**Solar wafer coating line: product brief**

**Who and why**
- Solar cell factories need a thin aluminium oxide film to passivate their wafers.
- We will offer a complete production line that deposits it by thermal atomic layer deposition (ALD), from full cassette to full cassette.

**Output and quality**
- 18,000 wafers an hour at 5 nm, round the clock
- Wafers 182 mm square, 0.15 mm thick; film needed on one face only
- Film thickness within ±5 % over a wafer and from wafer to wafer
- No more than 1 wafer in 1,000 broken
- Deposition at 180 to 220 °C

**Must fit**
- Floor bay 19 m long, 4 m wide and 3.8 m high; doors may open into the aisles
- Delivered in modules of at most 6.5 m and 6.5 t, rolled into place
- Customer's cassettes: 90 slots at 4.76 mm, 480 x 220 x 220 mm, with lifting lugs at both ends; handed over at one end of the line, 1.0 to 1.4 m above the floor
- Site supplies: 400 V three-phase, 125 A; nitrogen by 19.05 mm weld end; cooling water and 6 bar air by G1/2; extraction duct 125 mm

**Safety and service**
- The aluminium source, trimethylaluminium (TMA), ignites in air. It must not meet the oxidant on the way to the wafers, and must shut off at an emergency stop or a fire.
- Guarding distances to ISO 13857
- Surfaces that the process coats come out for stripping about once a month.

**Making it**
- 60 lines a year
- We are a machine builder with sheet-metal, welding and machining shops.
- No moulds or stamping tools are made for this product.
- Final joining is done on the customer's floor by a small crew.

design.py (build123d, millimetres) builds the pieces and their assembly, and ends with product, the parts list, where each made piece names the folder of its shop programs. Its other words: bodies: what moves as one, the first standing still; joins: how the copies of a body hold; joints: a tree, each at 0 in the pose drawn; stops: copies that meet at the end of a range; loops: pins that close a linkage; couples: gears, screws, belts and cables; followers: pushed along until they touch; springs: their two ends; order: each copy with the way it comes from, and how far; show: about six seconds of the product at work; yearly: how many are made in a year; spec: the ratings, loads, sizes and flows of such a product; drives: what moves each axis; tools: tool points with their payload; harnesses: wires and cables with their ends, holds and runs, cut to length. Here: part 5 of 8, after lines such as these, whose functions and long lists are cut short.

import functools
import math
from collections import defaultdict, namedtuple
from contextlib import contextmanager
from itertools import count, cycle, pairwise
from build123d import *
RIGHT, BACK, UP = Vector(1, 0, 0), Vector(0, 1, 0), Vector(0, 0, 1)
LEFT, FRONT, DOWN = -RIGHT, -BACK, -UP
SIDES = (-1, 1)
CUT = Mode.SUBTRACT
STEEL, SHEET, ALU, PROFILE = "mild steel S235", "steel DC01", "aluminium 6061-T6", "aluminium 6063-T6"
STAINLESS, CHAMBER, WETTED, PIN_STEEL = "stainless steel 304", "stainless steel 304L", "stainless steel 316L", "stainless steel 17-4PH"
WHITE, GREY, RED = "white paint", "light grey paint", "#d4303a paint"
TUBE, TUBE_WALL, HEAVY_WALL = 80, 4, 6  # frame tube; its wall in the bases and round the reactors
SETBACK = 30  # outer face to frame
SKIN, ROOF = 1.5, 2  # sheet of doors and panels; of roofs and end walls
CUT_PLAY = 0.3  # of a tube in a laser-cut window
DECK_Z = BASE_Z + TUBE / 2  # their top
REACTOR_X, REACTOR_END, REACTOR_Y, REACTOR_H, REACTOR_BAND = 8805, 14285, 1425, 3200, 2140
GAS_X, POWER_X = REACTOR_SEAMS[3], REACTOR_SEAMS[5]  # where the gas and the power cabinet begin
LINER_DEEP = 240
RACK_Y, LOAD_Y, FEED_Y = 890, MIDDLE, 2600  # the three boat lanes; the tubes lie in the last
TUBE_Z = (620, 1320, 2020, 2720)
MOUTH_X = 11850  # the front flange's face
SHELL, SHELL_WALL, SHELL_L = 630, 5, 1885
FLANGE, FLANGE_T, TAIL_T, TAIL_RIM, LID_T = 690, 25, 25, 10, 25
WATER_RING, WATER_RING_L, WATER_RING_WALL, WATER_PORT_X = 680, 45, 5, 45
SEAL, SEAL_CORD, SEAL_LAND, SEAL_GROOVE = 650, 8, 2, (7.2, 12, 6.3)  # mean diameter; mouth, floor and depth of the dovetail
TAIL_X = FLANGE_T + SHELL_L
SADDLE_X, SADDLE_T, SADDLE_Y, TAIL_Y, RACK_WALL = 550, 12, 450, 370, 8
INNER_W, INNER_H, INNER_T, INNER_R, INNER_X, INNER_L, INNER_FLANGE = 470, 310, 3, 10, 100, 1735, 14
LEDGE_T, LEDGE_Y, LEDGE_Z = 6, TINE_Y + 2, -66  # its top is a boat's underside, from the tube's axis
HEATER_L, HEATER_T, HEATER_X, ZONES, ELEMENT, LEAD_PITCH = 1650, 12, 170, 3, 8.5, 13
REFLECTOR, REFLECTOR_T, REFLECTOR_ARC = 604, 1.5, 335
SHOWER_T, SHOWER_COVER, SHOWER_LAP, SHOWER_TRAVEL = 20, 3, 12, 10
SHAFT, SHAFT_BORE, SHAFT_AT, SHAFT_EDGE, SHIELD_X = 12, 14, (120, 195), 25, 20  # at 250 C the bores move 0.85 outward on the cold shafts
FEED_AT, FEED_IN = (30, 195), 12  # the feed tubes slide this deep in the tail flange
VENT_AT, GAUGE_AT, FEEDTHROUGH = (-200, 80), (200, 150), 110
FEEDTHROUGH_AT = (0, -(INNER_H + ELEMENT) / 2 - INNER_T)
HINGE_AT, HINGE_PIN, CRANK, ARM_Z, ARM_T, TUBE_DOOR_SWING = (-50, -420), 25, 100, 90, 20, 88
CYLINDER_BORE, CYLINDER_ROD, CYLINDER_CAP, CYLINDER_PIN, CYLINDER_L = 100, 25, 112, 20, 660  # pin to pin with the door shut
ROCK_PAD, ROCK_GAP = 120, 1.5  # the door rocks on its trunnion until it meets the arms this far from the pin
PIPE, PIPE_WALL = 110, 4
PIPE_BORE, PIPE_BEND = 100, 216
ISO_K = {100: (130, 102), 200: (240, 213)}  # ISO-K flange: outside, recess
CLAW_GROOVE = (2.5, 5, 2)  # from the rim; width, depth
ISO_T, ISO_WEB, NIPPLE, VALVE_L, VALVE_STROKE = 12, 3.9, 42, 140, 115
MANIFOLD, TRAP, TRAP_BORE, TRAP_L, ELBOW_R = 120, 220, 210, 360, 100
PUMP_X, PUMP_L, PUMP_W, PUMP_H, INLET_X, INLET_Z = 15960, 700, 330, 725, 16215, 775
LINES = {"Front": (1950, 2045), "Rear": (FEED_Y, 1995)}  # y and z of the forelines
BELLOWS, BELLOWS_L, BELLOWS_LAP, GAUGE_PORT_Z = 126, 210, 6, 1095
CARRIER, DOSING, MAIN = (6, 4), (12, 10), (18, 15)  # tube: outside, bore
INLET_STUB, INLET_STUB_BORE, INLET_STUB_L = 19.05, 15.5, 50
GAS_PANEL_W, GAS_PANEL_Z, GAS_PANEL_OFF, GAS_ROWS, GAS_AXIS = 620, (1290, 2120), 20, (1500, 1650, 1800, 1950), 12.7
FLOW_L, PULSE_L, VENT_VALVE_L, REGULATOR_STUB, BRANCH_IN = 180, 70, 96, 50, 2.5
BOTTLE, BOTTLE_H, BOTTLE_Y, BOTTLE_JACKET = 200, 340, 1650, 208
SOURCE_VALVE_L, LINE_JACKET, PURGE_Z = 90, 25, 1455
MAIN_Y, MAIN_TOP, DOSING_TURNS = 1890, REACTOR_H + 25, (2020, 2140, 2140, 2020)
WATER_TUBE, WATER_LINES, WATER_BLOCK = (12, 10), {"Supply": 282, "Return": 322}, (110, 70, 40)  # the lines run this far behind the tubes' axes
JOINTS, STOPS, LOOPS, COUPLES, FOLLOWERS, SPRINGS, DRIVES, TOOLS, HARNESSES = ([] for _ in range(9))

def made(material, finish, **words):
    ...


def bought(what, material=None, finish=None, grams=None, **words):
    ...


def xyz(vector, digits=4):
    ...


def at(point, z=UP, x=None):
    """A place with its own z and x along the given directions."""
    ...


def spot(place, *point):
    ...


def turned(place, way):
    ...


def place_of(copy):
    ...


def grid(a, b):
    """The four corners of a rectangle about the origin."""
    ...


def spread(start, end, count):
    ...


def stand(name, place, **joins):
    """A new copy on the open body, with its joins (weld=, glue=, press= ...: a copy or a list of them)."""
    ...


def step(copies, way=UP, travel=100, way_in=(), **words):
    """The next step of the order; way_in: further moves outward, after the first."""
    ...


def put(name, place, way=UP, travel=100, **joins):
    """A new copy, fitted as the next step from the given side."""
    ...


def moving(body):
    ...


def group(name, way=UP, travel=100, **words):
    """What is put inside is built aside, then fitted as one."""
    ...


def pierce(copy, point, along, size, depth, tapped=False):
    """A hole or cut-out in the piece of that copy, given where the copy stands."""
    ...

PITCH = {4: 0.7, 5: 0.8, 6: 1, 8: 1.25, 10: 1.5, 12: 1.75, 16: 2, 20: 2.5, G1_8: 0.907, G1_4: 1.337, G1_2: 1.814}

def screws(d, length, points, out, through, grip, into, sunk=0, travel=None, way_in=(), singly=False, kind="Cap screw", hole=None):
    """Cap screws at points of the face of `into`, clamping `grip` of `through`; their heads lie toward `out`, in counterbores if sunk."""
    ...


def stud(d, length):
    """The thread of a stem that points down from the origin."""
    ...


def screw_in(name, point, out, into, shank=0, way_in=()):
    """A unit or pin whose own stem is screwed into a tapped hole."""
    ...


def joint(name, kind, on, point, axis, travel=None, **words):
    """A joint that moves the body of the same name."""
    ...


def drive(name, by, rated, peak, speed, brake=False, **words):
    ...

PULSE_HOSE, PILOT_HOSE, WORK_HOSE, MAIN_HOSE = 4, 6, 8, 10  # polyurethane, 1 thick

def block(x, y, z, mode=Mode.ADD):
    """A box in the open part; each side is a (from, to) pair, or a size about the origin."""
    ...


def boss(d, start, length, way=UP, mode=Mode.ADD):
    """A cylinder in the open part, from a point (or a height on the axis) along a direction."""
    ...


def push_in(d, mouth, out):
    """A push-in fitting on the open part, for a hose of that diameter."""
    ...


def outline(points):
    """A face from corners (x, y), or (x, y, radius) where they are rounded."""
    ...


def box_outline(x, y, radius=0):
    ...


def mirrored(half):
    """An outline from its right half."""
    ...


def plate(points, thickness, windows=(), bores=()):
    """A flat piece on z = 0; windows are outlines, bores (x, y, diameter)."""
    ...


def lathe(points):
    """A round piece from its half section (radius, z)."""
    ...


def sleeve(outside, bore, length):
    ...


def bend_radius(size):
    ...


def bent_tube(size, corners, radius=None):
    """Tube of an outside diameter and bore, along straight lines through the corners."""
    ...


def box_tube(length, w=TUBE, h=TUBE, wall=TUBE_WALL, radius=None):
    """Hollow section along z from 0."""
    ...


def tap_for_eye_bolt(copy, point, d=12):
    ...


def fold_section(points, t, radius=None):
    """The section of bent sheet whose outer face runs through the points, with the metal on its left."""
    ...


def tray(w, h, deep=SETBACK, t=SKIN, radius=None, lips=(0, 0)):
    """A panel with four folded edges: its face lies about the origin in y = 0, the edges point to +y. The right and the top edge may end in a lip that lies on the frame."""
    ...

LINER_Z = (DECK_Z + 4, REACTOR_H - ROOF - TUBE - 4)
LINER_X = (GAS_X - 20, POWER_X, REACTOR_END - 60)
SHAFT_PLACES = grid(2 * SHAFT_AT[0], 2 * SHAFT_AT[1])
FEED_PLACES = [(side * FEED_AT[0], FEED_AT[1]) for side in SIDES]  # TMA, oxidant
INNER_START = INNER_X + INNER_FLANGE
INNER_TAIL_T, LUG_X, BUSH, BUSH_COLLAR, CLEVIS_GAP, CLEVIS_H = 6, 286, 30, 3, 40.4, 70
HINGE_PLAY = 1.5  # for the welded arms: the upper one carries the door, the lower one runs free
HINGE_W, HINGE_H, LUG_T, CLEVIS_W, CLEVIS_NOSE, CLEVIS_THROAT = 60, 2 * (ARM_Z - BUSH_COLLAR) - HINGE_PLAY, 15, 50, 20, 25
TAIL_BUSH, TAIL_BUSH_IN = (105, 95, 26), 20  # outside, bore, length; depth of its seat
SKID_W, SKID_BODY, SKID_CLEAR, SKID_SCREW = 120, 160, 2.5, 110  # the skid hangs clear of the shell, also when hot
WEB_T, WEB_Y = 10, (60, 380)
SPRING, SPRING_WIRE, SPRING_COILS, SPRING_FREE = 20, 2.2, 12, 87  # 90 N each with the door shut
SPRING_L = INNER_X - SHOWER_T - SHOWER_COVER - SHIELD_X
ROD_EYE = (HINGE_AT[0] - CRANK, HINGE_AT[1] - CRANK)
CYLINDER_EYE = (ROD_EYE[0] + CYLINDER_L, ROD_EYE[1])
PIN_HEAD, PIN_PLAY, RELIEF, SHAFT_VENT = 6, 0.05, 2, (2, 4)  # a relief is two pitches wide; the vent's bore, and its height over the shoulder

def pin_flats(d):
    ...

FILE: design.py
def shoulder_pin(d, length, thread, thread_length):
    """Stands on its shoulder, thread down; the head has two flats."""
    r, head, pitch = (d - PIN_PLAY) / 2, d / 2 + 4, PITCH[thread]
    root, relief = round(thread / 2 - 0.7 * pitch, 1), -RELIEF * pitch
    lead = thread / 2 - root
    with BuildPart() as part:
        add(lathe([(0, -thread_length), (root, -thread_length), (thread / 2, lead - thread_length), (thread / 2, relief), (root, relief), (root, 0), (r - 0.5, 0), (r, 0.5),
                   (r, length), (head, length), (head, length + PIN_HEAD), (0, length + PIN_HEAD)]))
        for side in SIDES:
            block((side * pin_flats(d) / 2, side * head), 2 * head, (length, length + PIN_HEAD), CUT)
    return part.part


PIN_L = {"Hinge pin": 2 * ARM_Z + ARM_T + 0.5, "Clevis pin": (CLEVIS_GAP + CLEVIS_H) / 2 + 0.5, "Shower shaft": INNER_X + SHOWER_TRAVEL, "Chamber pin": INNER_FLANGE + 0.2}


@made(PIN_STEEL, "stainless", threads=stud(20, 18))
def make_hinge_pin():
    return shoulder_pin(HINGE_PIN, PIN_L["Hinge pin"], 20, 18)


@made(PIN_STEEL, "stainless", threads=stud(12, 14))
def make_clevis_pin():
    return shoulder_pin(CYLINDER_PIN, PIN_L["Clevis pin"], 12, 14)


@made(PIN_STEEL, "stainless", threads=stud(8, 12))
def make_chamber_pin():
    """Seats on its shoulder, so that the inner flange is free to slide under its head."""
    return shoulder_pin(SHAFT, PIN_L["Chamber pin"], 8, 12)


@made(WETTED, "stainless", threads=stud(8, 12))
def make_shower_shaft():
    """Bored, so that its blind hole in the door is pumped out."""
    bore, height = SHAFT_VENT
    with BuildPart() as part:
        add(shoulder_pin(SHAFT, PIN_L["Shower shaft"], 8, 12))
        boss(bore, height + bore, 2 * SHAFT, DOWN, CUT)
        boss(bore, (-SHAFT, 0, height), 2 * SHAFT, RIGHT, CUT)
    return part.part


@made(STAINLESS, "stainless")
def make_shower_spring():
    return sleeve(SPRING, SPRING - 2 * SPRING_WIRE, SPRING_L)


@made(STAINLESS, "chrome")
def make_heat_shield():
    with BuildPart() as part:
        add(tray(380, 450, SHIELD_X, radius=SKIN))
        for x, z in SHAFT_PLACES:
            boss(SHAFT + 0.3, (x, 0, z), SKIN, BACK, CUT)
    return part.part


def shower_blank(thickness):
    with BuildPart() as part:
        with BuildSketch():
            RectangleRounded(INNER_W + 2 * SHOWER_LAP, INNER_H + 2 * SHOWER_LAP, 30)
            RectangleRounded(2 * (SHAFT_AT[0] + SHAFT_EDGE), 2 * (SHAFT_AT[1] + SHAFT_EDGE), 20)
            with Locations(SHAFT_PLACES):
                Circle(SHAFT_BORE / 2, mode=CUT)
        extrude(amount=-thickness)
    return part.part


GALLERY, GALLERY_PITCH, GALLERIES, JET, JET_L, JET_PITCH, JETS, JET_Y = 12, 36, 12, 1.5, 8, 4.5, 13, -105  # the jets blow into the duct under the boat


def galleries():
    """Two interleaved combs keep the reactants apart: one is fed from above, the other round the side from below."""
    edge, top = (GALLERIES - 1) / 2 * GALLERY_PITCH, INNER_H / 2
    (first, port_y), (second, _) = FEED_PLACES
    runs = [((first, port_y), (first, top - 22), (-edge, top - 22), (edge - GALLERY_PITCH, top - 22)),
            ((second, port_y), (second, top), (edge + 24, top), (edge + 24, -top), (GALLERY_PITCH - edge, -top))]
    runs += [((x, top - 22 - 22 * (k % 2)), (x, 22 - top - 22 * (k % 2))) for k, x in enumerate(spread(-edge, edge, GALLERIES))]
    with BuildSketch() as combs:
        for a, b in (leg for run in runs for leg in pairwise(run)):
            SlotCenterPoint((Vector(a) + Vector(b)) / 2, b, GALLERY)
    return combs.sketch


@made(WETTED, "stainless")
def make_shower_plate():
    with BuildPart() as part:
        add(shower_blank(SHOWER_T))
        extrude(Pos(0, 0, -SHOWER_T) * galleries(), amount=SHOWER_T - JET_L, mode=CUT)
        with Locations(FEED_PLACES):
            Hole(DOSING[1] / 2, SHOWER_T)
        with Locations((0, JET_Y)), GridLocations(GALLERY_PITCH, JET_PITCH, GALLERIES, JETS):
            Hole(JET / 2, SHOWER_T)
    return part.part


@made(WETTED, "stainless")
def make_shower_cover():
    return shower_blank(SHOWER_COVER)


AIR_CYLINDER = "ISO air cylinder 100 x 200, magnetic piston with reed switches, rear eye and rod eye, 4710 N at 6 bar"
CYLINDER_PORTS = [(x, 0, CYLINDER_CAP / 2 + 13) for x in (-52, -333)]  # with throttles


@bought(AIR_CYLINDER, "aluminium", "aluminium", 5300)
def make_door_cylinder():
    """About its rear eye; the rod points to -x."""
    with BuildPart() as part:
        block((-32, 16), 32, CLEVIS_GAP - 0.4)
        for ends in ((-353, -312.5), (-72.5, -32)):
            block(ends, CYLINDER_CAP, CYLINDER_CAP)
        boss(CYLINDER_BORE + 7, (-32, 0, 0), 321, LEFT)
        boss(55, (-353, 0, 0), 27, LEFT)
        for (x, y, z), way in zip(CYLINDER_PORTS, (LEFT, RIGHT)):
            push_in(WORK_HOSE, (x, y, z), UP)
            boss(5, (x, y, z), z - 20, DOWN, CUT)
            boss(4, (x, y, 24), 30, way, CUT)
        boss(CYLINDER_BORE, (-75, 0, 0), 235, LEFT, CUT)
        boss(CYLINDER_ROD + 0.1, (-300, 0, 0), 80, LEFT, CUT)
        boss(CYLINDER_PIN, -30, 60, mode=CUT)
    return part.part


@bought(AIR_CYLINDER, "steel", "chrome", 2300)
def make_door_cylinder_rod():
    """About its eye."""
    with BuildPart() as part:
        boss(2 * HINGE_PIN + 6, -15, 30)
        boss(CYLINDER_ROD, 0, CYLINDER_L - 308, RIGHT)
        boss(CYLINDER_BORE - 0.1, (CYLINDER_L - 308, 0, 0), 33, RIGHT)
        boss(HINGE_PIN, -30, 60, mode=CUT)
    return part.part


def through_bay(level, clear):
    """The way of what is carried in through the loading bay, raised or lowered to its tube and pushed home."""
    return [xyz(LEFT * clear), xyz(UP * (sum(TUBE_Z) / len(TUBE_Z) - level.position.Z))]


def fit_outer_chamber(name, tube, level, rack, water_out):
    hinge = level * Pos(*HINGE_AT, 0)
    with group(f"{name} outer chamber", path=through_bay(level, 2200)):
        shell = put("Chamber shell", tube * Pos(0, 0, FLANGE_T))
        saddle = put("Chamber saddle", tube * Pos(0, 0, SADDLE_X), LEFT, SADDLE_X, weld=shell)
        ring = put("Cooling ring", at(spot(tube, 0, 0, FLANGE_T), RIGHT, water_out), LEFT, weld=shell)
        for way in (water_out, -water_out):
            pierce(ring, spot(tube, 0, 0, WATER_PORT_X) + way * WATER_RING / 2, -way, WATER_TUBE[1], 2 * WATER_RING_WALL)
        flange = put("Front flange", tube, LEFT, weld=[shell, ring])
        tail = put("Tail flange", tube * Pos(0, 0, TAIL_X), RIGHT, weld=shell)
        tap_for_eye_bolt(tail, spot(tube, 0, SHELL / 2 + TAIL_RIM, TAIL_X + TAIL_T / 2))
        outlet = put("Pipe nipple", tube * Pos(0, 0, TAIL_X + TAIL_T), RIGHT, weld=tail)
        put("Heater feedthrough", tube * Pos(*FEEDTHROUGH_AT, TAIL_X + TAIL_T), RIGHT, weld=tail)
        put("Tail bush", tube * Pos(0, 0, TAIL_X + TAIL_BUSH_IN - TAIL_BUSH[2]), LEFT, TAIL_X + TAIL_T, press=tail)
        step([stand("Feed seal", tube * Pos(x, y, TAIL_X), press=tail) for x, y in FEED_PLACES], LEFT, TAIL_X + TAIL_T)
        put("Heat reflector", tube * Pos(0, 0, INNER_START + LUG_T) * Rot(0, 0, REFLECTOR_ARC / 2), LEFT, TAIL_X, weld=tail)
        lugs = [put("Chamber lug", tube * Pos(0, 0, INNER_START) * Rot(0, 0, angle), LEFT, 150, weld=shell) for angle in (180, 0)]
        knuckle = put("Hinge block", hinge * Pos(0, 0, HINGE_PLAY / 2), LEFT, weld=flange)
        clevis = put("Cylinder clevis", level * Pos(*CYLINDER_EYE, 0), LEFT, weld=saddle)
        for side in SIDES:
            put("Hinge bush", place_of(knuckle) * at((0, 0, side * HINGE_H / 2), UP * side), UP * side, press=knuckle)
    for side, near, far in zip(SIDES, *rack):
        screws(12, 40, [spot(tube, side * SADDLE_Y, 70, SADDLE_X + SADDLE_T)], LEFT, saddle, SADDLE_T, near, way_in=[(0, 0, 150)])
        screws(12, 40, [spot(tube, side * TAIL_Y, 0, TAIL_X + TAIL_T)], RIGHT, far, RACK_WALL, tail, sunk=TUBE - RACK_WALL)
    put("Door seal", tube * Pos(0, 0, SEAL_GROOVE[2] - SEAL_CORD / 2), LEFT, snap=flange)
    return dict(flange=flange, ring=ring, tail=tail, outlet=outlet, lugs=lugs, clevis=clevis)


def fit_inner_chamber(name, tube, level, lugs):
    start = tube * Pos(0, 0, INNER_START)
    with group(f"{name} inner chamber", LEFT, TAIL_X + 100):
        lower = put("Inner chamber half", start * Rot(0, 0, 180))
        for side in SIDES:
            put("Boat ledge", level * at((INNER_START, 0, (LEDGE_Z - INNER_H / 2) / 2), UP * side), UP, INNER_H, weld=lower)
        halves = [lower, put("Inner chamber half", start, weld=lower)]
        flange = put("Inner flange", tube * Pos(0, 0, INNER_X), LEFT, weld=halves)
        tap_for_eye_bolt(flange, spot(tube, 0, FEED_AT[1] + 25, INNER_X + INNER_FLANGE / 2), 8)
        for x, y in FEED_PLACES:
            put("Feed tube", start * Pos(x, y, 0), weld=flange)
        tail = put("Inner tail plate", start * Pos(0, 0, INNER_L), RIGHT, 150, weld=halves)
        put("Pumping spigot", start * Pos(0, 0, INNER_L + INNER_TAIL_T), RIGHT, weld=tail)
        put("Heater jacket", tube, RIGHT, TAIL_X, clamp=halves)
        skid = put("Chamber skid", start * Pos(0, 0, INNER_L + INNER_TAIL_T), RIGHT, 150)
        screws(8, 12, [spot(place_of(skid), 0, side * SKID_SCREW, 0) for side in SIDES], RIGHT, skid, INNER_TAIL_T, tail)
    for side, lug in zip(SIDES, lugs):
        screw_in("Chamber pin", spot(start, side * LUG_X, 0, 0), LEFT, lug, PIN_L["Chamber pin"])
    return flange


def fit_tube_door(name, tube, level, outer, inner_flange):
    """Gives its cylinder."""
    door, rocker, shower, barrel, rod = (f"{name} {part}" for part in ("door", "door trunnion", "shower plate", "cylinder", "cylinder rod"))
    hinge, eye, anchor, middle = (level * Pos(*point, 0) for point in (HINGE_AT, ROD_EYE, CYLINDER_EYE, (HINGE_AT[0], 0)))
    with moving(barrel):
        case = stand("Door cylinder", anchor)
    with moving(rod):
        piston = stand("Door cylinder rod", eye)
    step([case, piston], FRONT)
    screw_in("Clevis pin", spot(anchor, 0, 0, -CLEVIS_GAP / 2), UP, outer["clevis"], 2 * PIN_L["Clevis pin"])
    with moving(rocker), group(door, path=through_bay(level, 400)):
        lid = put("Tube door", tube)
        tap_for_eye_bolt(lid, spot(tube, 0, FLANGE / 2, -LID_T / 2))
        put("Door trunnion", middle * Pos(0, 0, -HINGE_PLAY / 2), LEFT, weld=lid)
        with moving(door):
            with group(f"{name} yoke", LEFT):
                lower = put("Lower door arm", hinge * Pos(0, 0, -ARM_Z - ARM_T))
                web = put("Door arm web", hinge * at((-1.5 * WEB_T, 0, 0), RIGHT), weld=lower)
                put("Upper door arm", hinge * Pos(0, 0, ARM_Z), weld=web)
            screw_in("Hinge pin", spot(middle, 0, 0, -ARM_Z), UP, lower, PIN_L["Hinge pin"])
        put("Heat shield", tube * at((0, 0, SHIELD_X), BACK), RIGHT)
        for x, y in SHAFT_PLACES:
            spring = put("Shower spring", tube * Pos(x, y, SHIELD_X), RIGHT)
            SPRINGS.append({"copy": spring, "from": [rocker, xyz(spot(tube, x, y, SHIELD_X))], "to": [shower, xyz(spot(tube, x, y, SHIELD_X + SPRING_L))]})
        with moving(shower), group(shower, RIGHT):
            face = put("Shower plate", tube * Pos(0, 0, INNER_X))
            tap_for_eye_bolt(face, spot(tube, 0, SHAFT_AT[1] + SHAFT_EDGE, INNER_X - SHOWER_T / 2), 8)
            put("Shower cover", tube * Pos(0, 0, INNER_X - SHOWER_T), LEFT, braze=face)
        shafts = [screw_in("Shower shaft", spot(tube, x, y, 0), RIGHT, lid, PIN_L["Shower shaft"]) for x, y in SHAFT_PLACES]
    with moving(door):
        screw_in("Hinge pin", spot(hinge, 0, 0, -ARM_Z), UP, lower, PIN_L["Hinge pin"], through_bay(level, 400))
        screw_in("Hinge pin", spot(eye, 0, 0, -ARM_Z), UP, lower, PIN_L["Hinge pin"])
    joint(door, "hinge", "frame", hinge.position, UP, (0, TUBE_DOOR_SWING))
    joint(barrel, "hinge", "frame", anchor.position, UP, (-1, 5))
    joint(rod, "slide", barrel, eye.position, RIGHT, (-2, 200))
    rock = round(math.degrees(ROCK_GAP / ROCK_PAD), 1)
    joint(rocker, "hinge", door, middle.position, UP, (-rock, rock), after={door: TUBE_DOOR_SWING})
    joint(shower, "slide", rocker, spot(tube, 0, 0, INNER_X), RIGHT, (0, SHOWER_TRAVEL))
    LOOPS.append({"between": [rod, door], "at": xyz(eye.position), "axis": xyz(UP)})
    FOLLOWERS.append({"joint": shower, "between": [face, inner_flange], "toward": 1})
    STOPS.append({"joint": door, "at": 0, "between": [lid, outer["flange"]]})
    STOPS.append({"joint": shower, "at": SHOWER_TRAVEL, "between": [face, shafts[0]]})
    drive(door, (case, piston), 440, 470, 30)  # 4420 N pulling and 4710 N pushing on the crank: 1120 N on the door, of which the springs take 360
    return case


# ======== Vacuum lines: two tubes share a manifold, a trap and a pump
GATE_VALVE = "vacuum gate valve ISO-K100, air cylinder 50 bore, shut by its spring, bellows sealed, with soft-start bypass and position switches"
DRY_PUMP = "dry process pump with booster 600 m3/h, inlet ISO-K100, 400 V 3.5 kW"
VALVE_X = TAIL_X + TAIL_T + NIPPLE + ISO_WEB  # from the mouth
BRANCH_X = MOUTH_X + VALVE_X + VALVE_L + ISO_WEB + NIPPLE
MANIFOLD_X = {"Front": BRANCH_X + ELBOW_R, "Rear": BRANCH_X + MANIFOLD / 2}
MANIFOLD_Z = {"Front": (TUBE_Z[0] - 80, LINES["Front"][1] + 125), "Rear": (LINES["Rear"][1] - 125, TUBE_Z[-1] + 80)}
CAP_T, TRAP_WALL, VALVE_PORT = 8, 3, (418, 0, VALVE_L / 2)
PROP_H, PROP_FOOT, PROP_T = 400, 105, 6
TRAP_OUT = CAP_T + TRAP_L + NIPPLE + ISO_WEB + ISO_T  # from the manifold to the foreline
BELLOWS_Z = INLET_Z + ISO_WEB + NIPPLE


def iso_flange(size, face, way, tube, bore):
    """The half section of an ISO-K flange from its tube round to its bore; the face lies at z = face and looks along `way`."""
    outside, recess = (d / 2 for d in ISO_K[size])
    near, far, floor = outside - sum(CLAW_GROOVE[:2]), outside - CLAW_GROOVE[0], ISO_T - CLAW_GROOVE[2]
    section = [(tube / 2, ISO_T), (near, ISO_T), (near, floor), (far, floor), (far, ISO_T), (outside, ISO_T), (outside, 0), (recess, 0), (recess, 4.5), (bore / 2, 4.5)]
    return [(r, face - way * back) for r, back in section]


def nipple(size, tube, bore, length=NIPPLE):
    return lathe([(bore / 2, 0), (tube / 2, 0), *iso_flange(size, length, 1, tube, bore)])


@made(CHAMBER, "stainless")
def make_pipe_nipple():  # ISO-K100 flange
    return nipple(100, PIPE, PIPE_BORE)


@made(CHAMBER, "stainless")
def make_trap_nipple():  # ISO-K200 flange
    return nipple(200, TRAP, TRAP_BORE)


@made(CHAMBER, "stainless")
def make_trap_cover():  # ISO-K200 flange
    return lathe(iso_flange(200, 0, -1, PIPE_BORE, PIPE_BORE))


def centring_ring(size):
    lip, web = ISO_K[size][1] / 2 - 0.15, ISO_WEB / 2
    return lathe([(lip - 1, -web - 2), (lip, -web - 2), (lip, -web), (lip + 11, -web), (lip + 11, web), (lip, web), (lip, web + 2), (lip - 1, web + 2)])


@bought("ISO100 centring ring with FKM O-ring", "aluminium", "aluminium", 45)
def make_pipe_ring():
    return centring_ring(100)


@bought("ISO200 centring ring with FKM O-ring", "aluminium", "aluminium", 95)
def make_trap_ring():
    return centring_ring(200)


def banded_claws(size, count):
    """The claws of half a joint, on a steel band. The noses that enter the flanges' grooves aren't drawn"""
    rim, back = ISO_K[size][0] / 2, ISO_WEB / 2 + ISO_T
    half = [(0.2, back), (-6, back), (-6, back + 6), (16, back + 6)]
    with BuildPart() as jaws:
        extrude(Plane.XZ * outline(half + [(x, -z) for x, z in reversed(half)]), amount=5, both=True)
        block((1, 16), 24, 2 * back + 12)
        with BuildSketch(Plane((8, 0, back + 6))):
            RegularPolygon(6.5, 6, major_radius=False)
        extrude(amount=5.5)
    with BuildPart() as part:
        revolve(Rot(0, 0, 90 / count - 90) * (Plane.XZ * outline(box_outline((rim + 15.5, rim + 16.3), 12))), Axis.Z, 180 - 180 / count)
        with PolarLocations(rim, count, 90 / count - 90, 180):
            add(jaws.part)
    return part.part


@bought("ISO-K100 claw clamp, two double claws with their M8 bolts on a band", "aluminium", "aluminium", 125)
def make_claw_clamp():
    return banded_claws(100, 2)


@bought("ISO-K200 claw clamp, three double claws with their M8 bolts on a band", "aluminium", "aluminium", 195)
def make_trap_claw_clamp():
    return banded_claws(200, 3)


@bought(GATE_VALVE, "stainless steel 304", "stainless", 9500)
def make_gate_valve():
    middle = VALVE_L / 2
    with BuildPart() as part:
        add(lathe(iso_flange(100, 0, -1, PIPE, PIPE_BORE)[::-1] + iso_flange(100, VALVE_L, 1, PIPE, PIPE_BORE)))
        extrude(Pos(0, 0, middle) * outline([(-82, -82, 50), (215, -82), (215, 82), (-82, 82, 50)]), amount=22, both=True)
        boss(60, (215, 0, middle), 190, RIGHT)
        push_in(PILOT_HOSE, VALVE_PORT, RIGHT)
        boss(4, VALVE_PORT, 30, LEFT, CUT)
        boss(PIPE_BORE, 0, VALVE_L, mode=CUT)
        block((-56, 56 + VALVE_STROKE), 114, (middle - 6.1, middle + 6.1), CUT)
        boss(16.1, middle, 390, RIGHT, CUT)
    return part.part


@bought(GATE_VALVE, "stainless steel 304", "stainless", 1200)
def make_valve_gate():
    with BuildPart() as part:
        boss(112, -6, 12)
        block((0, 230), 10, 10)
        boss(16, (230, 0, 0), 40, RIGHT)
    return part.part


@bought(f"butt-weld elbow {PIPE} x {PIPE_WALL}, short radius", "stainless steel 304L", "stainless", 1620)
def make_pipe_elbow():
    with BuildPart() as part:
        with BuildSketch(Plane.YZ):
            Circle(PIPE / 2)
            Circle(PIPE / 2 - PIPE_WALL, mode=CUT)
        revolve(axis=Axis((0, 0, -ELBOW_R), BACK), revolution_arc=90)
    return part.part


@made(CHAMBER, "stainless")
def make_branch_pipe():
    return sleeve(PIPE, PIPE - 2 * PIPE_WALL, FEED_Y - ELBOW_R - LINES["Front"][0] - MANIFOLD / 2)


def manifold(line):
    return box_tube(MANIFOLD_Z[line][1] - MANIFOLD_Z[line][0], MANIFOLD, MANIFOLD, 4, 5)


@made(CHAMBER, "stainless")
def make_front_manifold():
    return manifold("Front")


@made(CHAMBER, "stainless")
def make_rear_manifold():
    return manifold("Rear")


@made(CHAMBER, "stainless")
def make_manifold_cap():
    return plate(box_outline(MANIFOLD, MANIFOLD, 5), CAP_T)


@made(CHAMBER, "stainless")
def make_manifold_bracket():
    """Takes the weight of manifold and trap off the gate valves."""
    with BuildPart() as part:
        extrude(Plane.XZ * fold_section([(0, PROP_H), (0, 0), (PROP_FOOT, 0)], PROP_T, 2 * PROP_T), amount=40, both=True)
    return part.part


@made(CHAMBER, "stainless")
def make_trap_floor():
    return sleeve(TRAP, PIPE_BORE, CAP_T)


@made(CHAMBER, "stainless")
def make_trap_shell():
    return sleeve(TRAP, TRAP - 2 * TRAP_WALL, TRAP_L)


@bought("trap element, six stainless gauze discs 208 in a cage", "stainless steel 316L", "dark grey steel", 2400)
def make_trap_element():
    d, length = TRAP_BORE - 0.4, TRAP_L + NIPPLE + ISO_WEB + 3.8
    with BuildPart() as part:
        add(sleeve(d, d - 2, length))
        for k, z in enumerate(spread(50, length - 60, 6)):
            boss(d, z, 8)
            boss(90, (SIDES[k % 2] * 50, 0, z), 8, mode=CUT)  # the gas winds from side to side
    return part.part


def foreline_run(line):
    run = INLET_X - MANIFOLD_X[line] - MANIFOLD / 2 - TRAP_OUT
    return [(0, 0, 0), (run, 0, 0), (run, 0, BELLOWS_Z + BELLOWS_L - LINES[line][1])]


def foreline(line):
    return bent_tube((PIPE, PIPE - 2 * PIPE_WALL), foreline_run(line), PIPE_BEND)


@made(CHAMBER, "stainless")
def make_front_foreline():
    return foreline("Front")


@made(CHAMBER, "stainless")
def make_rear_foreline():
    return foreline("Rear")


@made(WETTED, "stainless")
def make_pump_bellows():
    """Thirty folds of 0.2 sheet, drawn as their envelope. Its ends lap over the pipes and are welded to them."""
    return sleeve(BELLOWS, PIPE, BELLOWS_L + 2 * BELLOWS_LAP)


@bought("bellows tie set DN100: two clamp collars, three rods M8 with nuts and rubber washers", STAINLESS, "stainless", 550)
def make_bellows_ties():
    """Set once the pump stands, they lead the vacuum's 1.1 kN and the foreline's weight down to it."""
    length, collar = BELLOWS_L + 2 * BELLOWS_LAP, BELLOWS_LAP
    with BuildPart() as part:
        for z, nut in ((0, collar), (length - collar, length - 2 * collar)):
            boss(BELLOWS + 12, z, collar)
            with PolarLocations(BELLOWS / 2 + 9, 3):
                boss(17, z, collar)
                boss(13, nut, collar)
        with PolarLocations(BELLOWS / 2 + 9, 3):
            boss(8, 0, length)
        boss(BELLOWS, 0, length, mode=CUT)
    return part.part


@bought("KF25 weld stub with its blank, for the leak tester", "stainless steel 304L", "dark grey steel", 160)
def make_test_port():
    return lathe([(12, -6), (14, -6), (14, 22), (26, 22), (26, 38), (0, 38), (0, 30), (12, 30)])


PUMP_FOOT, PUMP_PANEL_Z, PUMP_SERVICES = 62, 400, (20, 70, 120)


@bought(DRY_PUMP, "painted steel cabinet, cast iron pump", WHITE, 261500)
def make_pump_cabinet():
    """About the inlet's axis."""
    near, far = PUMP_X - INLET_X, PUMP_X + PUMP_L - INLET_X
    with BuildPart() as part:
        extrude(Pos(0, 0, PUMP_FOOT) * outline(box_outline((near, far), PUMP_W, 10)), amount=PUMP_H - PUMP_FOOT)
        with Locations((0, 0, PUMP_H - 40)):  # the lid's seam
            add(plate(box_outline((near - 1, far + 1), PUMP_W + 2), 4, [box_outline((near + 3, far - 3), PUMP_W - 6, 8)]), mode=CUT)
        with Locations((0, 0, PUMP_H)):
            add(nipple(100, PIPE, PIPE_BORE, INLET_Z - PUMP_H))
        boss(PIPE_BORE, PUMP_H, 100, DOWN, CUT)
        for x, y in grid(PUMP_L - 80, PUMP_W - 80):  # lifting points
            boss(24, ((near + far) / 2 + x, y, PUMP_H), 14)
        boss(30, (108, -PUMP_W / 2, 452), 12, BACK, CUT)  # oil sight glass
        boss(44, (far, -110, 410), 65, RIGHT)  # exhaust, KF40
        boss(55, (far + 62, -110, 410), 3, RIGHT)
        boss(41.2, (far, -110, 410), 65, RIGHT, CUT)
        for y in PUMP_SERVICES:  # couplings for the site's cooling water and purge nitrogen
            boss(20, (far, y, 200), 25, RIGHT)
            boss(8, (far, y, 200), 25, RIGHT, CUT)
        add(pump_castors())
        with Locations(at((near, 0, PUMP_PANEL_Z), LEFT)):
            add(pump_panel())
    return part.part


def pump_castors():
    middle = PUMP_X + PUMP_L / 2 - INLET_X
    with BuildPart() as part:
        block((middle - PUMP_L / 2 + 20, middle + PUMP_L / 2 - 20), PUMP_W - 30, (PUMP_FOOT - 6, PUMP_FOOT))
        for x, y in grid(PUMP_L - 200, PUMP_W - 80):
            boss(50, (middle + x, y - 14, 25), 28, BACK)
            block((middle + x - 16, middle + x + 16), (y - 18, y + 18), (18, PUMP_FOOT))
    return part.part


def pump_panel():
    with BuildPart() as part:
        extrude(outline(box_outline(205, 70, 24)), amount=8)
        block((-85, 25), 34, (6, 8), CUT)
        boss(40, (62, 0, 8), 10)
    return part.part


def claw(place, flanges, name="Claw clamp", way_in=((0, 0, -180),)):
    """Clamps the joint whose ring lies at the place."""
    for seat in (place, place * Rot(0, 0, 180)):
        step([stand(name, seat, clamp=flanges)], turned(seat, RIGHT), 70, way_in)


def fit_reactor(number, rack):
    """Gives the tube's tail flange, cooling ring, door cylinder and gate valve."""
    name, level = f"tube {number}", Pos(MOUTH_X, FEED_Y, TUBE_Z[number - 1])
    tube = level * at((0, 0, 0), RIGHT)
    outer = fit_outer_chamber(name, tube, level, rack, water_way(number))
    cylinder = fit_tube_door(name, tube, level, outer, fit_inner_chamber(name, tube, level, outer["lugs"]))
    seal = tube * Pos(0, 0, VALVE_X - ISO_WEB / 2)
    put("Pipe ring", seal, RIGHT)
    valve = stand("Gate valve", tube * Pos(0, 0, VALVE_X))
    with moving(f"{name} valve") as body:
        gate = stand("Valve gate", tube * Pos(0, 0, VALVE_X + VALVE_L / 2))
    step([valve, gate], RIGHT)
    claw(seal, [outer["outlet"], valve])
    joint(body, "slide", "frame", place_of(gate).position, BACK, (0, VALVE_STROKE))
    drive(body, (valve, gate), 630, 750, 100)
    return outer["tail"], outer["ring"], cylinder, valve


def fit_manifold(line, valves, bearer):
    """The manifold with its branches and the trap's body. Gives the trap's flange."""
    x, (y, z), ends = MANIFOLD_X[line], LINES[line], MANIFOLD_Z[line]
    seals = [place_of(valve) * Pos(0, 0, VALVE_L + ISO_WEB / 2) for valve in valves]
    step([stand("Pipe ring", seal) for seal in seals], RIGHT)
    outlet, mouths = at((x + MANIFOLD / 2, y, z), RIGHT), []
    out = UP if place_of(bearer).position.Z < z else DOWN
    foot = Vector(x + MANIFOLD / 2, y, place_of(bearer).position.Z) + out * TUBE / 2
    with group(f"{line.lower()} manifold", RIGHT, 400):
        duct = put(f"{line} manifold", Pos(x, y, ends[0]))
        for end, way in zip(ends, (DOWN, UP)):
            put("Manifold cap", at((x, y, end), way), way, weld=duct)
        for seal in seals:
            level, last = seal.position.Z, duct
            pierce(duct, (x, y, level), LEFT if y == FEED_Y else BACK, PIPE_BORE, MANIFOLD)
            if y != FEED_Y:
                last = put("Branch pipe", at((x, y + MANIFOLD / 2, level), BACK), BACK, weld=duct)
                last = put("Pipe elbow", at((BRANCH_X, FEED_Y, level), BACK), BACK, weld=last)
            mouths.append(put("Pipe nipple", at((BRANCH_X, FEED_Y, level), LEFT), LEFT, weld=last))
        pierce(duct, (x, y, z), RIGHT, PIPE_BORE, MANIFOLD)
        floor = put("Trap floor", outlet, RIGHT, weld=duct)
        shell = put("Trap shell", outlet * Pos(0, 0, CAP_T), RIGHT, weld=floor)
        flange = put("Trap nipple", outlet * Pos(0, 0, CAP_T + TRAP_L), RIGHT, weld=shell)
        bracket = put("Manifold bracket", at(foot, out), RIGHT, weld=duct)
    screws(8, 25, [(REACTOR_END - TUBE + 24, y, foot.Z)], out, bracket, PROP_T, bearer)
    for seal, pair in zip(seals, zip(valves, mouths)):
        claw(seal, pair)
    put("Trap element", outlet * Pos(0, 0, CAP_T), RIGHT, TRAP_OUT)
    return flange


def fit_end_wall(cabinet):
    wall = put("Reactor end wall", at((REACTOR_END, REACTOR_Y, 0), RIGHT), RIGHT, TRAP_OUT)
    for y, z in LINES.values():
        pierce(wall, (REACTOR_END, y, z), RIGHT, ISO_K[200][0] + 6, ROOF)
    fit_gland(wall, MAINS_AT, RIGHT)
    fit_gland(wall, PUMP_CABLES_AT, RIGHT)
    for row in cabinet["posts"]:
        screws(6, 16, [(REACTOR_END, place_of(row[-1]).position.Y, z) for z in spread(DECK_Z + 100, REACTOR_H - 180, 3)], RIGHT, wall, ROOF, row[-1])


def fit_pump(line, trap):
    """Pump and foreline are joined aside and rolled up to the trap."""
    floor, seal = Pos(INLET_X, LINES[line][0], 0), place_of(trap) * Pos(0, 0, NIPPLE + ISO_WEB / 2)
    put("Trap ring", seal, RIGHT)
    with group(f"{line.lower()} pump", RIGHT):
        pump = put("Pump cabinet", floor)
        inlet = floor * Pos(0, 0, INLET_Z + ISO_WEB / 2)
        put("Pipe ring", inlet)
        with group(f"{line.lower()} foreline"):
            cover = put("Trap cover", seal * Pos(0, 0, ISO_WEB / 2))
            pipe = put(f"{line} foreline", Pos(spot(seal, 0, 0, ISO_WEB / 2 + ISO_T)), RIGHT, weld=cover)
            pierce(pipe, spot(floor, 0, 0, GAUGE_PORT_Z), LEFT, 28, PIPE)
            put("Test port", floor * at((-PIPE / 2, 0, GAUGE_PORT_Z), LEFT), LEFT, weld=pipe)
            bellows = put("Pump bellows", floor * Pos(0, 0, BELLOWS_Z - BELLOWS_LAP), DOWN, weld=pipe)
            put("Bellows ties", place_of(bellows), DOWN, BELLOWS_L + 30, clamp=bellows)
            mouth = put("Pipe nipple", floor * at((0, 0, BELLOWS_Z), DOWN), DOWN, weld=bellows)
        claw(inlet, [mouth, pump], way_in=())
    claw(seal, [trap, cover], "Trap claw clamp", ())


# ======== Gas panel and lines. Nitrogen comes down the middle; each row doses one tube, TMA to the left, oxidant to the right
GAS_MIDDLE, GAS_WALL = sum(LINER_X[:2]) / 2, REACTOR_Y + SETBACK + TUBE + LINER_DEEP - ROOF
GAS_FACE, GAS_BACK = GAS_WALL - GAS_PANEL_OFF, GAS_WALL + 22  # the panel's face; the ends of the stubs behind the wall
FLOW_AT = MAIN[0] / 2 - BRANCH_IN + FLOW_L / 2  # from the middle
PULSE_AT = FLOW_AT + (FLOW_L + PULSE_L) / 2
RISER_AT = PULSE_AT + PULSE_L / 2 - BRANCH_IN + DOSING[0] / 2
REGULATOR_Z = (GAS_ROWS[0] - 120, GAS_ROWS[-1] + 120)
RISER_Z = (GAS_PANEL_Z[0], GAS_ROWS[-1] + 50)
BOTTLE_Z = LINER_Z[0] + ROOF + SKIN

NECK_Z, PURGE_PORT = BOTTLE_Z + BOTTLE_H + SOURCE_VALVE_L, GAS_FACE - GAS_AXIS - BOTTLE_Y
TAIL_FACE = MOUTH_X + TAIL_X + TAIL_T
VENT_RISER = (TAIL_FACE + VENT_VALVE_L - 2 * BRANCH_IN + MAIN[0] / 2, FEED_Y + VENT_AT[0])
VENT_TOP = TUBE_Z[-1] + VENT_AT[1] + 60
PULSE_PORT, PULSE_BODY, LINE_COMB_T = (-32, 0, 76), (36, 26), 6
FLOW_FOOT, FLOW_SCREW = 3, (30, 26)
BOTTLE_RACK_T, BOTTLE_RACK_Z = 3, (134, BOTTLE_H + SOURCE_VALVE_L / 2 - 20)  # the rack's shelves, above a bottle's foot
STRAP_W, STRAP_T, STRAP_HOOK = 20, 0.8, (BOTTLE_JACKET / 2 + 0.5, 85)
THERMOSTAT_Z, FLAME_X = 182, GAS_X + TUBE
VALVE_CUP = PULSE_BODY[0] + LINE_JACKET - DOSING[0]
REACTANTS = {"Precursor": (-1, 105, 140), "Oxidant": (1, 65, 175)}  # side; its lines run this far behind the stubs and behind the tails
HEATER_BAR_AT = (13750, GAS_BACK + sum(behind for _, behind, _ in REACTANTS.values()) / 2, GAS_ROWS[0] - 80)  # its foot


def stub(size, start, length, way):
    """A weld end on the open part, bored from its start."""
    boss(size[0], start, length, way)
    boss(size[1], start, length, way, CUT)


def union_nut(flats, start, way):
    with BuildPart() as part:
        with BuildSketch(Plane(at(start, way))):
            RegularPolygon(flats / 2, 6, major_radius=False)
        extrude(amount=21)
    return part.part


@made(STAINLESS, "stainless")
def make_gas_panel():
    half = GAS_PANEL_W / 2
    with BuildPart() as part:
        section = fold_section(mirrored([(-half - 30, GAS_PANEL_OFF - ROOF), (-half, GAS_PANEL_OFF - ROOF), (-half, 0)]), ROOF)
        extrude(section, amount=GAS_PANEL_Z[1] - GAS_PANEL_Z[0])
    return part.part


@bought("mass flow controller N2 20 l/min, 24 V 4 W, face seal 1/4 with nuts, gaskets and weld glands 6, on its mounting plate", WETTED, "stainless", 680)
def make_flow_controller():
    """Its plate is screwed on from the front: with these screws and its two nuts undone, it lifts out between the glands."""
    with BuildPart() as part:
        block(80, 28, (0, 105))
        block(80, 2 * (FLOW_SCREW[1] + 7), (0, FLOW_FOOT))
        block(32, 12, (105, 112))  # socket
        boss(14.29, (-62, 0, GAS_AXIS), 124, RIGHT)
        for side in SIDES:
            add(union_nut(19.05, (side * 49, 0, GAS_AXIS), RIGHT * side))
        stub(CARRIER, (-FLOW_L / 2, 0, GAS_AXIS), FLOW_L, RIGHT)
    return part.part


@bought("three-port diaphragm pulse valve, air actuator, normally shut, weld ends", WETTED, "stainless", 480)
def make_pulse_valve():
    """Nitrogen always flows from -x to the back; the diaphragm lets the reactant in from +x."""
    with BuildPart() as part:
        block(PULSE_BODY[0], PULSE_BODY[0], (0, PULSE_BODY[1]))
        boss(26, PULSE_BODY[1], 24)
        boss(38, 50, 42)
        push_in(PULSE_HOSE, PULSE_PORT, LEFT)
        stub(DOSING, GAS_AXIS + 3, GAS_AXIS + 3 + GAS_BACK - GAS_FACE, DOWN)
        for side in SIDES:
            boss(CARRIER[0], (side * 18, 0, GAS_AXIS), PULSE_L / 2 - 18, RIGHT * side)
        boss(CARRIER[1], (-PULSE_L / 2, 0, GAS_AXIS), PULSE_L, RIGHT, CUT)
    return part.part


@bought("angle pressure regulator with filter and gauge, N2, 0.2 to 4 bar, weld ends 18", WETTED, "stainless", 1500)
def make_gas_regulator():
    with BuildPart() as part:
        add(lathe([(0, 0), (30, 0), (30, 50), (16, 62), (16, 95), (26, 95), (26, 120, 5), (0, 120)]))
        boss(12, (0, 0, 30), 60, RIGHT)
        boss(50, (62, 0, 20), 26)  # gauge
        boss(MAIN[0], (0, 0, GAS_AXIS), REGULATOR_STUB, BACK)
        stub(MAIN, GAS_AXIS + 9, GAS_AXIS + 9 + GAS_BACK - GAS_FACE, DOWN)
        boss(MAIN[1] - 1, (0, 0, GAS_AXIS), REGULATOR_STUB, BACK, CUT)
    return part.part


@made(WETTED, "stainless")
def make_nitrogen_header():
    return sleeve(*MAIN, REGULATOR_Z[1] - REGULATOR_Z[0] - 2 * REGULATOR_STUB)


@made(WETTED, "stainless")
def make_reactant_riser():
    return sleeve(*DOSING, RISER_Z[1] - RISER_Z[0])


def end_unit(size, neck, d, length):
    """A round unit that closes a weld end."""
    return lathe([(size[1] / 2, 0), (size[0] / 2, 0), (size[0] / 2, neck), (d / 2, neck), (d / 2, neck + length, 2), (6, neck + length), (6, neck + length + 12),
                  (0, neck + length + 12), (0, neck + 5), (size[1] / 2, neck + 5)])


@bought("pressure transducer 0 to 2 bar absolute, 24 V, weld end 12", WETTED, "stainless", 110)
def make_line_sensor():
    return end_unit(DOSING, 15, 22, 65)


@bought("heated capacitance vacuum gauge 13 mbar with air switch, 24 V 12 W, face seal 1/2 with nut, gasket and weld gland", WETTED, "stainless", 850)
def make_vacuum_gauge():
    with BuildPart() as part:
        add(union_nut(27, (0, 0, 18), UP))
        boss(DOSING[1], 0, 50, mode=CUT)
        add(end_unit(DOSING, 50, 66, 90))
    return part.part


@bought("relief valve 0.3 bar, weld end 18", WETTED, "stainless", 240)
def make_relief_valve():
    return end_unit(MAIN, 15, 30, 50)


@bought("bellows vent valve with bleed orifice, solenoid 24 V 8 W, normally shut, weld ends 12", WETTED, "stainless", 650)
def make_vent_valve():
    with BuildPart() as part:
        block(34, 34, (VENT_VALVE_L / 2 - 20, VENT_VALVE_L / 2 + 20))
        boss(38, (0, -17, VENT_VALVE_L / 2), 70, FRONT)
        stub(DOSING, 0, VENT_VALVE_L, UP)
    return part.part


@bought("weld-in vacuum gland 110 for seven sheaths 8.5, FKM packing, with terminal box and socket 400 V 20 A", CHAMBER, "stainless", 3400)
def make_heater_feedthrough():
    r = FEEDTHROUGH / 2
    with BuildPart() as part:
        add(lathe([(0, -TAIL_T), (r, -TAIL_T), (r, 0), (r + 5, 0), (r + 5, 12), (r, 12), (r, 55, 4), (0, 55)]))
        boss(FEEDTHROUGH - 6, 12, 40, mode=CUT)
        with GridLocations(LEAD_PITCH, 0, 2 * ZONES + 1, 1):
            Hole(ELEMENT / 2 + 0.05, TAIL_T)
        with Locations(at((0, 0, -TAIL_T), DOWN)), GridLocations(LEAD_PITCH, 0, 2 * ZONES + 1, 1):
            CounterSinkHole(ELEMENT / 2 + 0.05, LEAD_PITCH / 2 - 0.25, TAIL_T, 60)
    return part.part


@bought("precursor bottle 6 l with hand valve, face seal 1/2 with nut, gasket and weld gland, in a heating jacket 24 V 60 W with thermostat and thermal fuse", WETTED, "stainless", 5900)
def make_source_bottle():
    """At 60 C TMA gives 86 mbar and water 200, against 40 in a dosing line that carries 10 l/min and 55 at 20."""
    with BuildPart() as part:
        add(lathe([(0, 0), (BOTTLE / 2, 0), (BOTTLE / 2, 220, 40), (DOSING[0] / 2, 220), (DOSING[0] / 2, BOTTLE_H), (0, BOTTLE_H)]))
        boss(BOTTLE_JACKET, 15, 163)
        block(40, (-BOTTLE_JACKET / 2 - 10, 0), (THERMOSTAT_Z - 17, THERMOSTAT_Z + 17))  # thermostat
        block(32, 32, (245, 277))  # hand valve
        boss(20, (0, 0, 261), 50, FRONT)
        boss(48, (0, -50, 261), 14, FRONT)
        add(union_nut(27, (0, 0, 295), UP))
        add(lathe([(0, 3), (BOTTLE / 2 - 3, 3), (BOTTLE / 2 - 3, 217, 37), (DOSING[1] / 2, 217), (DOSING[1] / 2, BOTTLE_H), (0, BOTTLE_H)]), mode=CUT)
    return part.part


@bought("source valve block: shut-off valve and purge valve with check valve, bellows sealed, normally shut, solenoids and block heater 24 V 12 W, weld ends", WETTED, "stainless", 1900)
def make_source_valve():
    """Shuts the bottle off at a stop or a flame. Before a bottle is changed, nitrogen sweeps its joint and the riser out through the pulse valves."""
    middle = SOURCE_VALVE_L / 2
    with BuildPart() as part:
        block(36, (-18, PURGE_PORT + 18), (middle - 20, middle + 20))
        boss(DOSING[0], 0, SOURCE_VALVE_L)
        boss(CARRIER[0], (0, PURGE_PORT, middle), middle)
        for y in (2, PURGE_PORT / 2):  # solenoids
            boss(36, (18, y, middle), 55, RIGHT)
        boss(DOSING[1], 0, SOURCE_VALVE_L, mode=CUT)
        boss(CARRIER[1], (0, PURGE_PORT, middle - 3), middle + 3, mode=CUT)
        boss(3, middle, PURGE_PORT, BACK, CUT)
    return part.part


PURGE_RUN = [(x, 0, z) for x, z in ((MAIN[0] / 2 - BRANCH_IN, PURGE_Z), (RISER_AT - 70, PURGE_Z), (RISER_AT - 70, NECK_Z + 45), (RISER_AT, NECK_Z + 45), (RISER_AT, NECK_Z))]


@made(WETTED, "stainless")
def make_purge_line():
    return bent_tube(CARRIER, PURGE_RUN)


@made(STAINLESS, "stainless")
def make_spill_tray():
    """Holds all that its bottle does; the corners are welded."""
    return tray(BOTTLE + 20, BOTTLE + 20, 130, radius=SKIN)


@made(STEEL, GREY)
def make_bottle_rack():
    """Its lower shelf has a seat for each bottle; the upper one carries the source valves, so that no spanner's force reaches the tubes."""
    (low, high), wall = BOTTLE_RACK_Z, GAS_WALL - BOTTLE_Y
    with BuildPart() as part:
        extrude(Plane.YZ * fold_section([(30, low), (wall, low), (wall, high), (30, high)], BOTTLE_RACK_T), amount=RISER_AT + BOTTLE_JACKET / 2 + 20, both=True)
        with BuildSketch(Plane.XY.offset(low)), GridLocations(2 * RISER_AT, 0, 2, 1):
            Circle(BOTTLE_JACKET / 2)
            with Locations(mirrored([STRAP_HOOK])):
                Circle(3.5)
        extrude(amount=BOTTLE_RACK_T, mode=CUT)
    return part.part


@bought("cylinder strap for 208, stainless band 20 x 0.8 with two hooks and toggle clamp", STAINLESS, "stainless", 110, flexible=True)
def make_bottle_strap():
    (x, y), r = STRAP_HOOK, BOTTLE_JACKET / 2
    with BuildPart() as part:
        with BuildSketch():
            SlotCenterPoint((0, y), (0, 0), BOTTLE_JACKET + 2 * STRAP_T)
            SlotCenterPoint((0, y), (0, 0), BOTTLE_JACKET, mode=CUT)
        extrude(amount=STRAP_W)
        block(2 * BOTTLE, (y, 2 * BOTTLE), (0, STRAP_W), CUT)
        for side in SIDES:
            boss(6, (side * x, y, -12), 12 + STRAP_W)
        block((r + STRAP_T, r + 4), (0, 60), (0, STRAP_W))  # toggle
    return part.part


def neck_run():
    foot, y = NECK_Z, GAS_FACE - GAS_AXIS
    return [(0, BOTTLE_Y, foot), (0, BOTTLE_Y, foot + 80), (0, y, foot + 80 + y - BOTTLE_Y), (0, y, RISER_Z[0])]


@made(WETTED, "stainless")
def make_bottle_neck():
    return bent_tube(DOSING, neck_run())


INLET_RUN = [(0, GAS_BACK, REGULATOR_Z[1]), (0, MAIN_Y, REGULATOR_Z[1]), (0, MAIN_Y, MAIN_TOP - INLET_STUB_L)]


@made(WETTED, "stainless")
def make_nitrogen_inlet():
    return bent_tube(MAIN, INLET_RUN)


@made(WETTED, "stainless")
def make_inlet_stub():  # weld end 19.05
    outside, bore = MAIN[0] / 2, INLET_STUB_BORE / 2
    return lathe([(bore, 0), (outside, 0), (outside, 14), (INLET_STUB / 2, 16), (INLET_STUB / 2, INLET_STUB_L), (bore, INLET_STUB_L)])


def vent_run():
    x, y, low = *VENT_RISER, TUBE_Z[0] - 60
    return [(GAS_MIDDLE, GAS_BACK, REGULATOR_Z[0]), (GAS_MIDDLE, MAIN_Y, REGULATOR_Z[0]), (GAS_MIDDLE, MAIN_Y, low), (x, MAIN_Y, low), (x, y, low), (x, y, VENT_TOP)]


@made(WETTED, "stainless")
def make_vent_line():
    return bent_tube(MAIN, vent_run())


def dosing_run(reactant, number):
    """From a pulse valve along the wall, then to its tube's height and into the tail flange."""
    side, behind, beyond = REACTANTS[reactant]
    start, x, row, level = GAS_MIDDLE + side * PULSE_AT, TAIL_FACE + beyond, GAS_ROWS[number - 1], TUBE_Z[number - 1] + FEED_AT[1]
    near, turn, inlet = GAS_BACK + behind, DOSING_TURNS[number - 1], FEED_Y + side * FEED_AT[0]
    return [(start, GAS_BACK, row), (start, near, row), (x, near, row), (x, turn, row), (x, turn, level), (x, inlet, level), (TAIL_FACE - BRANCH_IN, inlet, level)]


def dosing_line(reactant, number):
    return bent_tube(DOSING, dosing_run(reactant, number))


@made(WETTED, "stainless")
def make_precursor_line_1():
    return dosing_line("Precursor", 1)


@made(WETTED, "stainless")
def make_precursor_line_2():
    return dosing_line("Precursor", 2)


@made(WETTED, "stainless")
def make_precursor_line_3():
    return dosing_line("Precursor", 3)


@made(WETTED, "stainless")
def make_precursor_line_4():
    return dosing_line("Precursor", 4)


@made(WETTED, "stainless")
def make_oxidant_line_1():
    return dosing_line("Oxidant", 1)


@made(WETTED, "stainless")
def make_oxidant_line_2():
    return dosing_line("Oxidant", 2)


@made(WETTED, "stainless")
def make_oxidant_line_3():
    return dosing_line("Oxidant", 3)


@made(WETTED, "stainless")
def make_oxidant_line_4():
    return dosing_line("Oxidant", 4)


def riser_jacket(side):
    """Round a bottle's neck and riser, with a spur to each pulse valve."""
    *corners, (x, y, _) = neck_run()
    with BuildPart() as part:
        add(bent_tube((LINE_JACKET, DOSING[0]), [*corners, (x, y, RISER_Z[1] - 5)], bend_radius(DOSING)))
        for z in GAS_ROWS:
            boss(18, (-side * 8, y, z), 8, LEFT * side)
            boss(CARRIER[0] + 0.5, (0, y, z), LINE_JACKET, LEFT * side, CUT)
    return part.part


def dosing_jacket(reactant, number):
    """From a cup round the pulse valve's body, through panel and wall, to the weld at the tail flange."""
    (x, _, z), *corners, last = dosing_run(reactant, number)
    (body, deep), thick = PULSE_BODY, (LINE_JACKET - DOSING[0]) / 2
    with BuildPart() as part:
        with Locations((x, GAS_FACE, z)):
            block(VALVE_CUP, (-deep, 0), VALVE_CUP)
            block(LINE_JACKET + 1, (-deep, thick), VALVE_CUP)
            block(body, (-deep, 0), body, CUT)
            boss(DOSING[0], 0, thick, BACK, CUT)
            boss(CARRIER[0] + 0.5, (-VALVE_CUP, -GAS_AXIS, 0), 2 * VALVE_CUP, RIGHT, CUT)
        add(bent_tube((LINE_JACKET, DOSING[0]), [(x, GAS_FACE + 1, z), *corners, Vector(last) + RIGHT * (BRANCH_IN + 5)], bend_radius(DOSING)))
    return part.part


@bought("set of wrap-round heating jackets 24 V 820 W on a fused distribution bar: two for risers at 80 C, eight for pulse valves and dosing lines at 90 C, "
        "each with thermostat, thermal fuse and tie straps", "silicone", "#a85a14 rubber", 9800)
def make_line_heater():
    """The vapour's way grows warmer from bottle to tube, so that nothing condenses on it. A metre of dosing line gets 25 W and loses 22.
    The ten jackets are drawn in one piece"""
    x, y, z = HEATER_BAR_AT
    with BuildPart() as part:
        block((x - 30, x + 30), (y - 12, y + 12), (z, GAS_ROWS[-1] + 30))
        for reactant, (side, *_) in REACTANTS.items():
            for number in range(1, len(GAS_ROWS) + 1):
                add(dosing_jacket(reactant, number))
            add(Pos(GAS_MIDDLE + side * RISER_AT, 0, 0) * riser_jacket(side))
    return part.part


@made(STEEL, WHITE)
def make_line_comb():
    """Stands out from the front tail post and carries the dosing lines in their sleeves where they turn."""
    root, floor, tip = FEED_Y - TAIL_Y - TUBE / 2, GAS_BACK + REACTANTS["Precursor"][1] + LINE_JACKET / 2 + CUT_PLAY, GAS_BACK + 45
    half, low, high = (LINE_JACKET + CUT_PLAY) / 2, GAS_ROWS[0] - 30, GAS_ROWS[-1] + 30
    slots = [point for z in GAS_ROWS for point in ((tip, z - half), (floor, z - half, 4), (floor, z + half, 4), (tip, z + half))]
    return plate([(root, low + 175), (floor + 30, low), (tip, low), *slots, (tip, high), (floor + 30, high), (root, high - 175)], LINE_COMB_T)


@bought("UV and infrared flame detector on an M8 stem, 24 V 2 W, relay output", "aluminium", "#c0281e paint", 420, threads=stud(8, 8))
def make_flame_detector():
    """Both look down the TMA side: one on source valve, union and tray, the other on pulse valves and riser, all within 25 degrees of the axis."""
    return lathe([(0, -8), (4, -8), (4, 0), (9, 0), (9, 14), (28, 14), (28, 62, 3), (18, 62), (18, 59), (0, 59)])
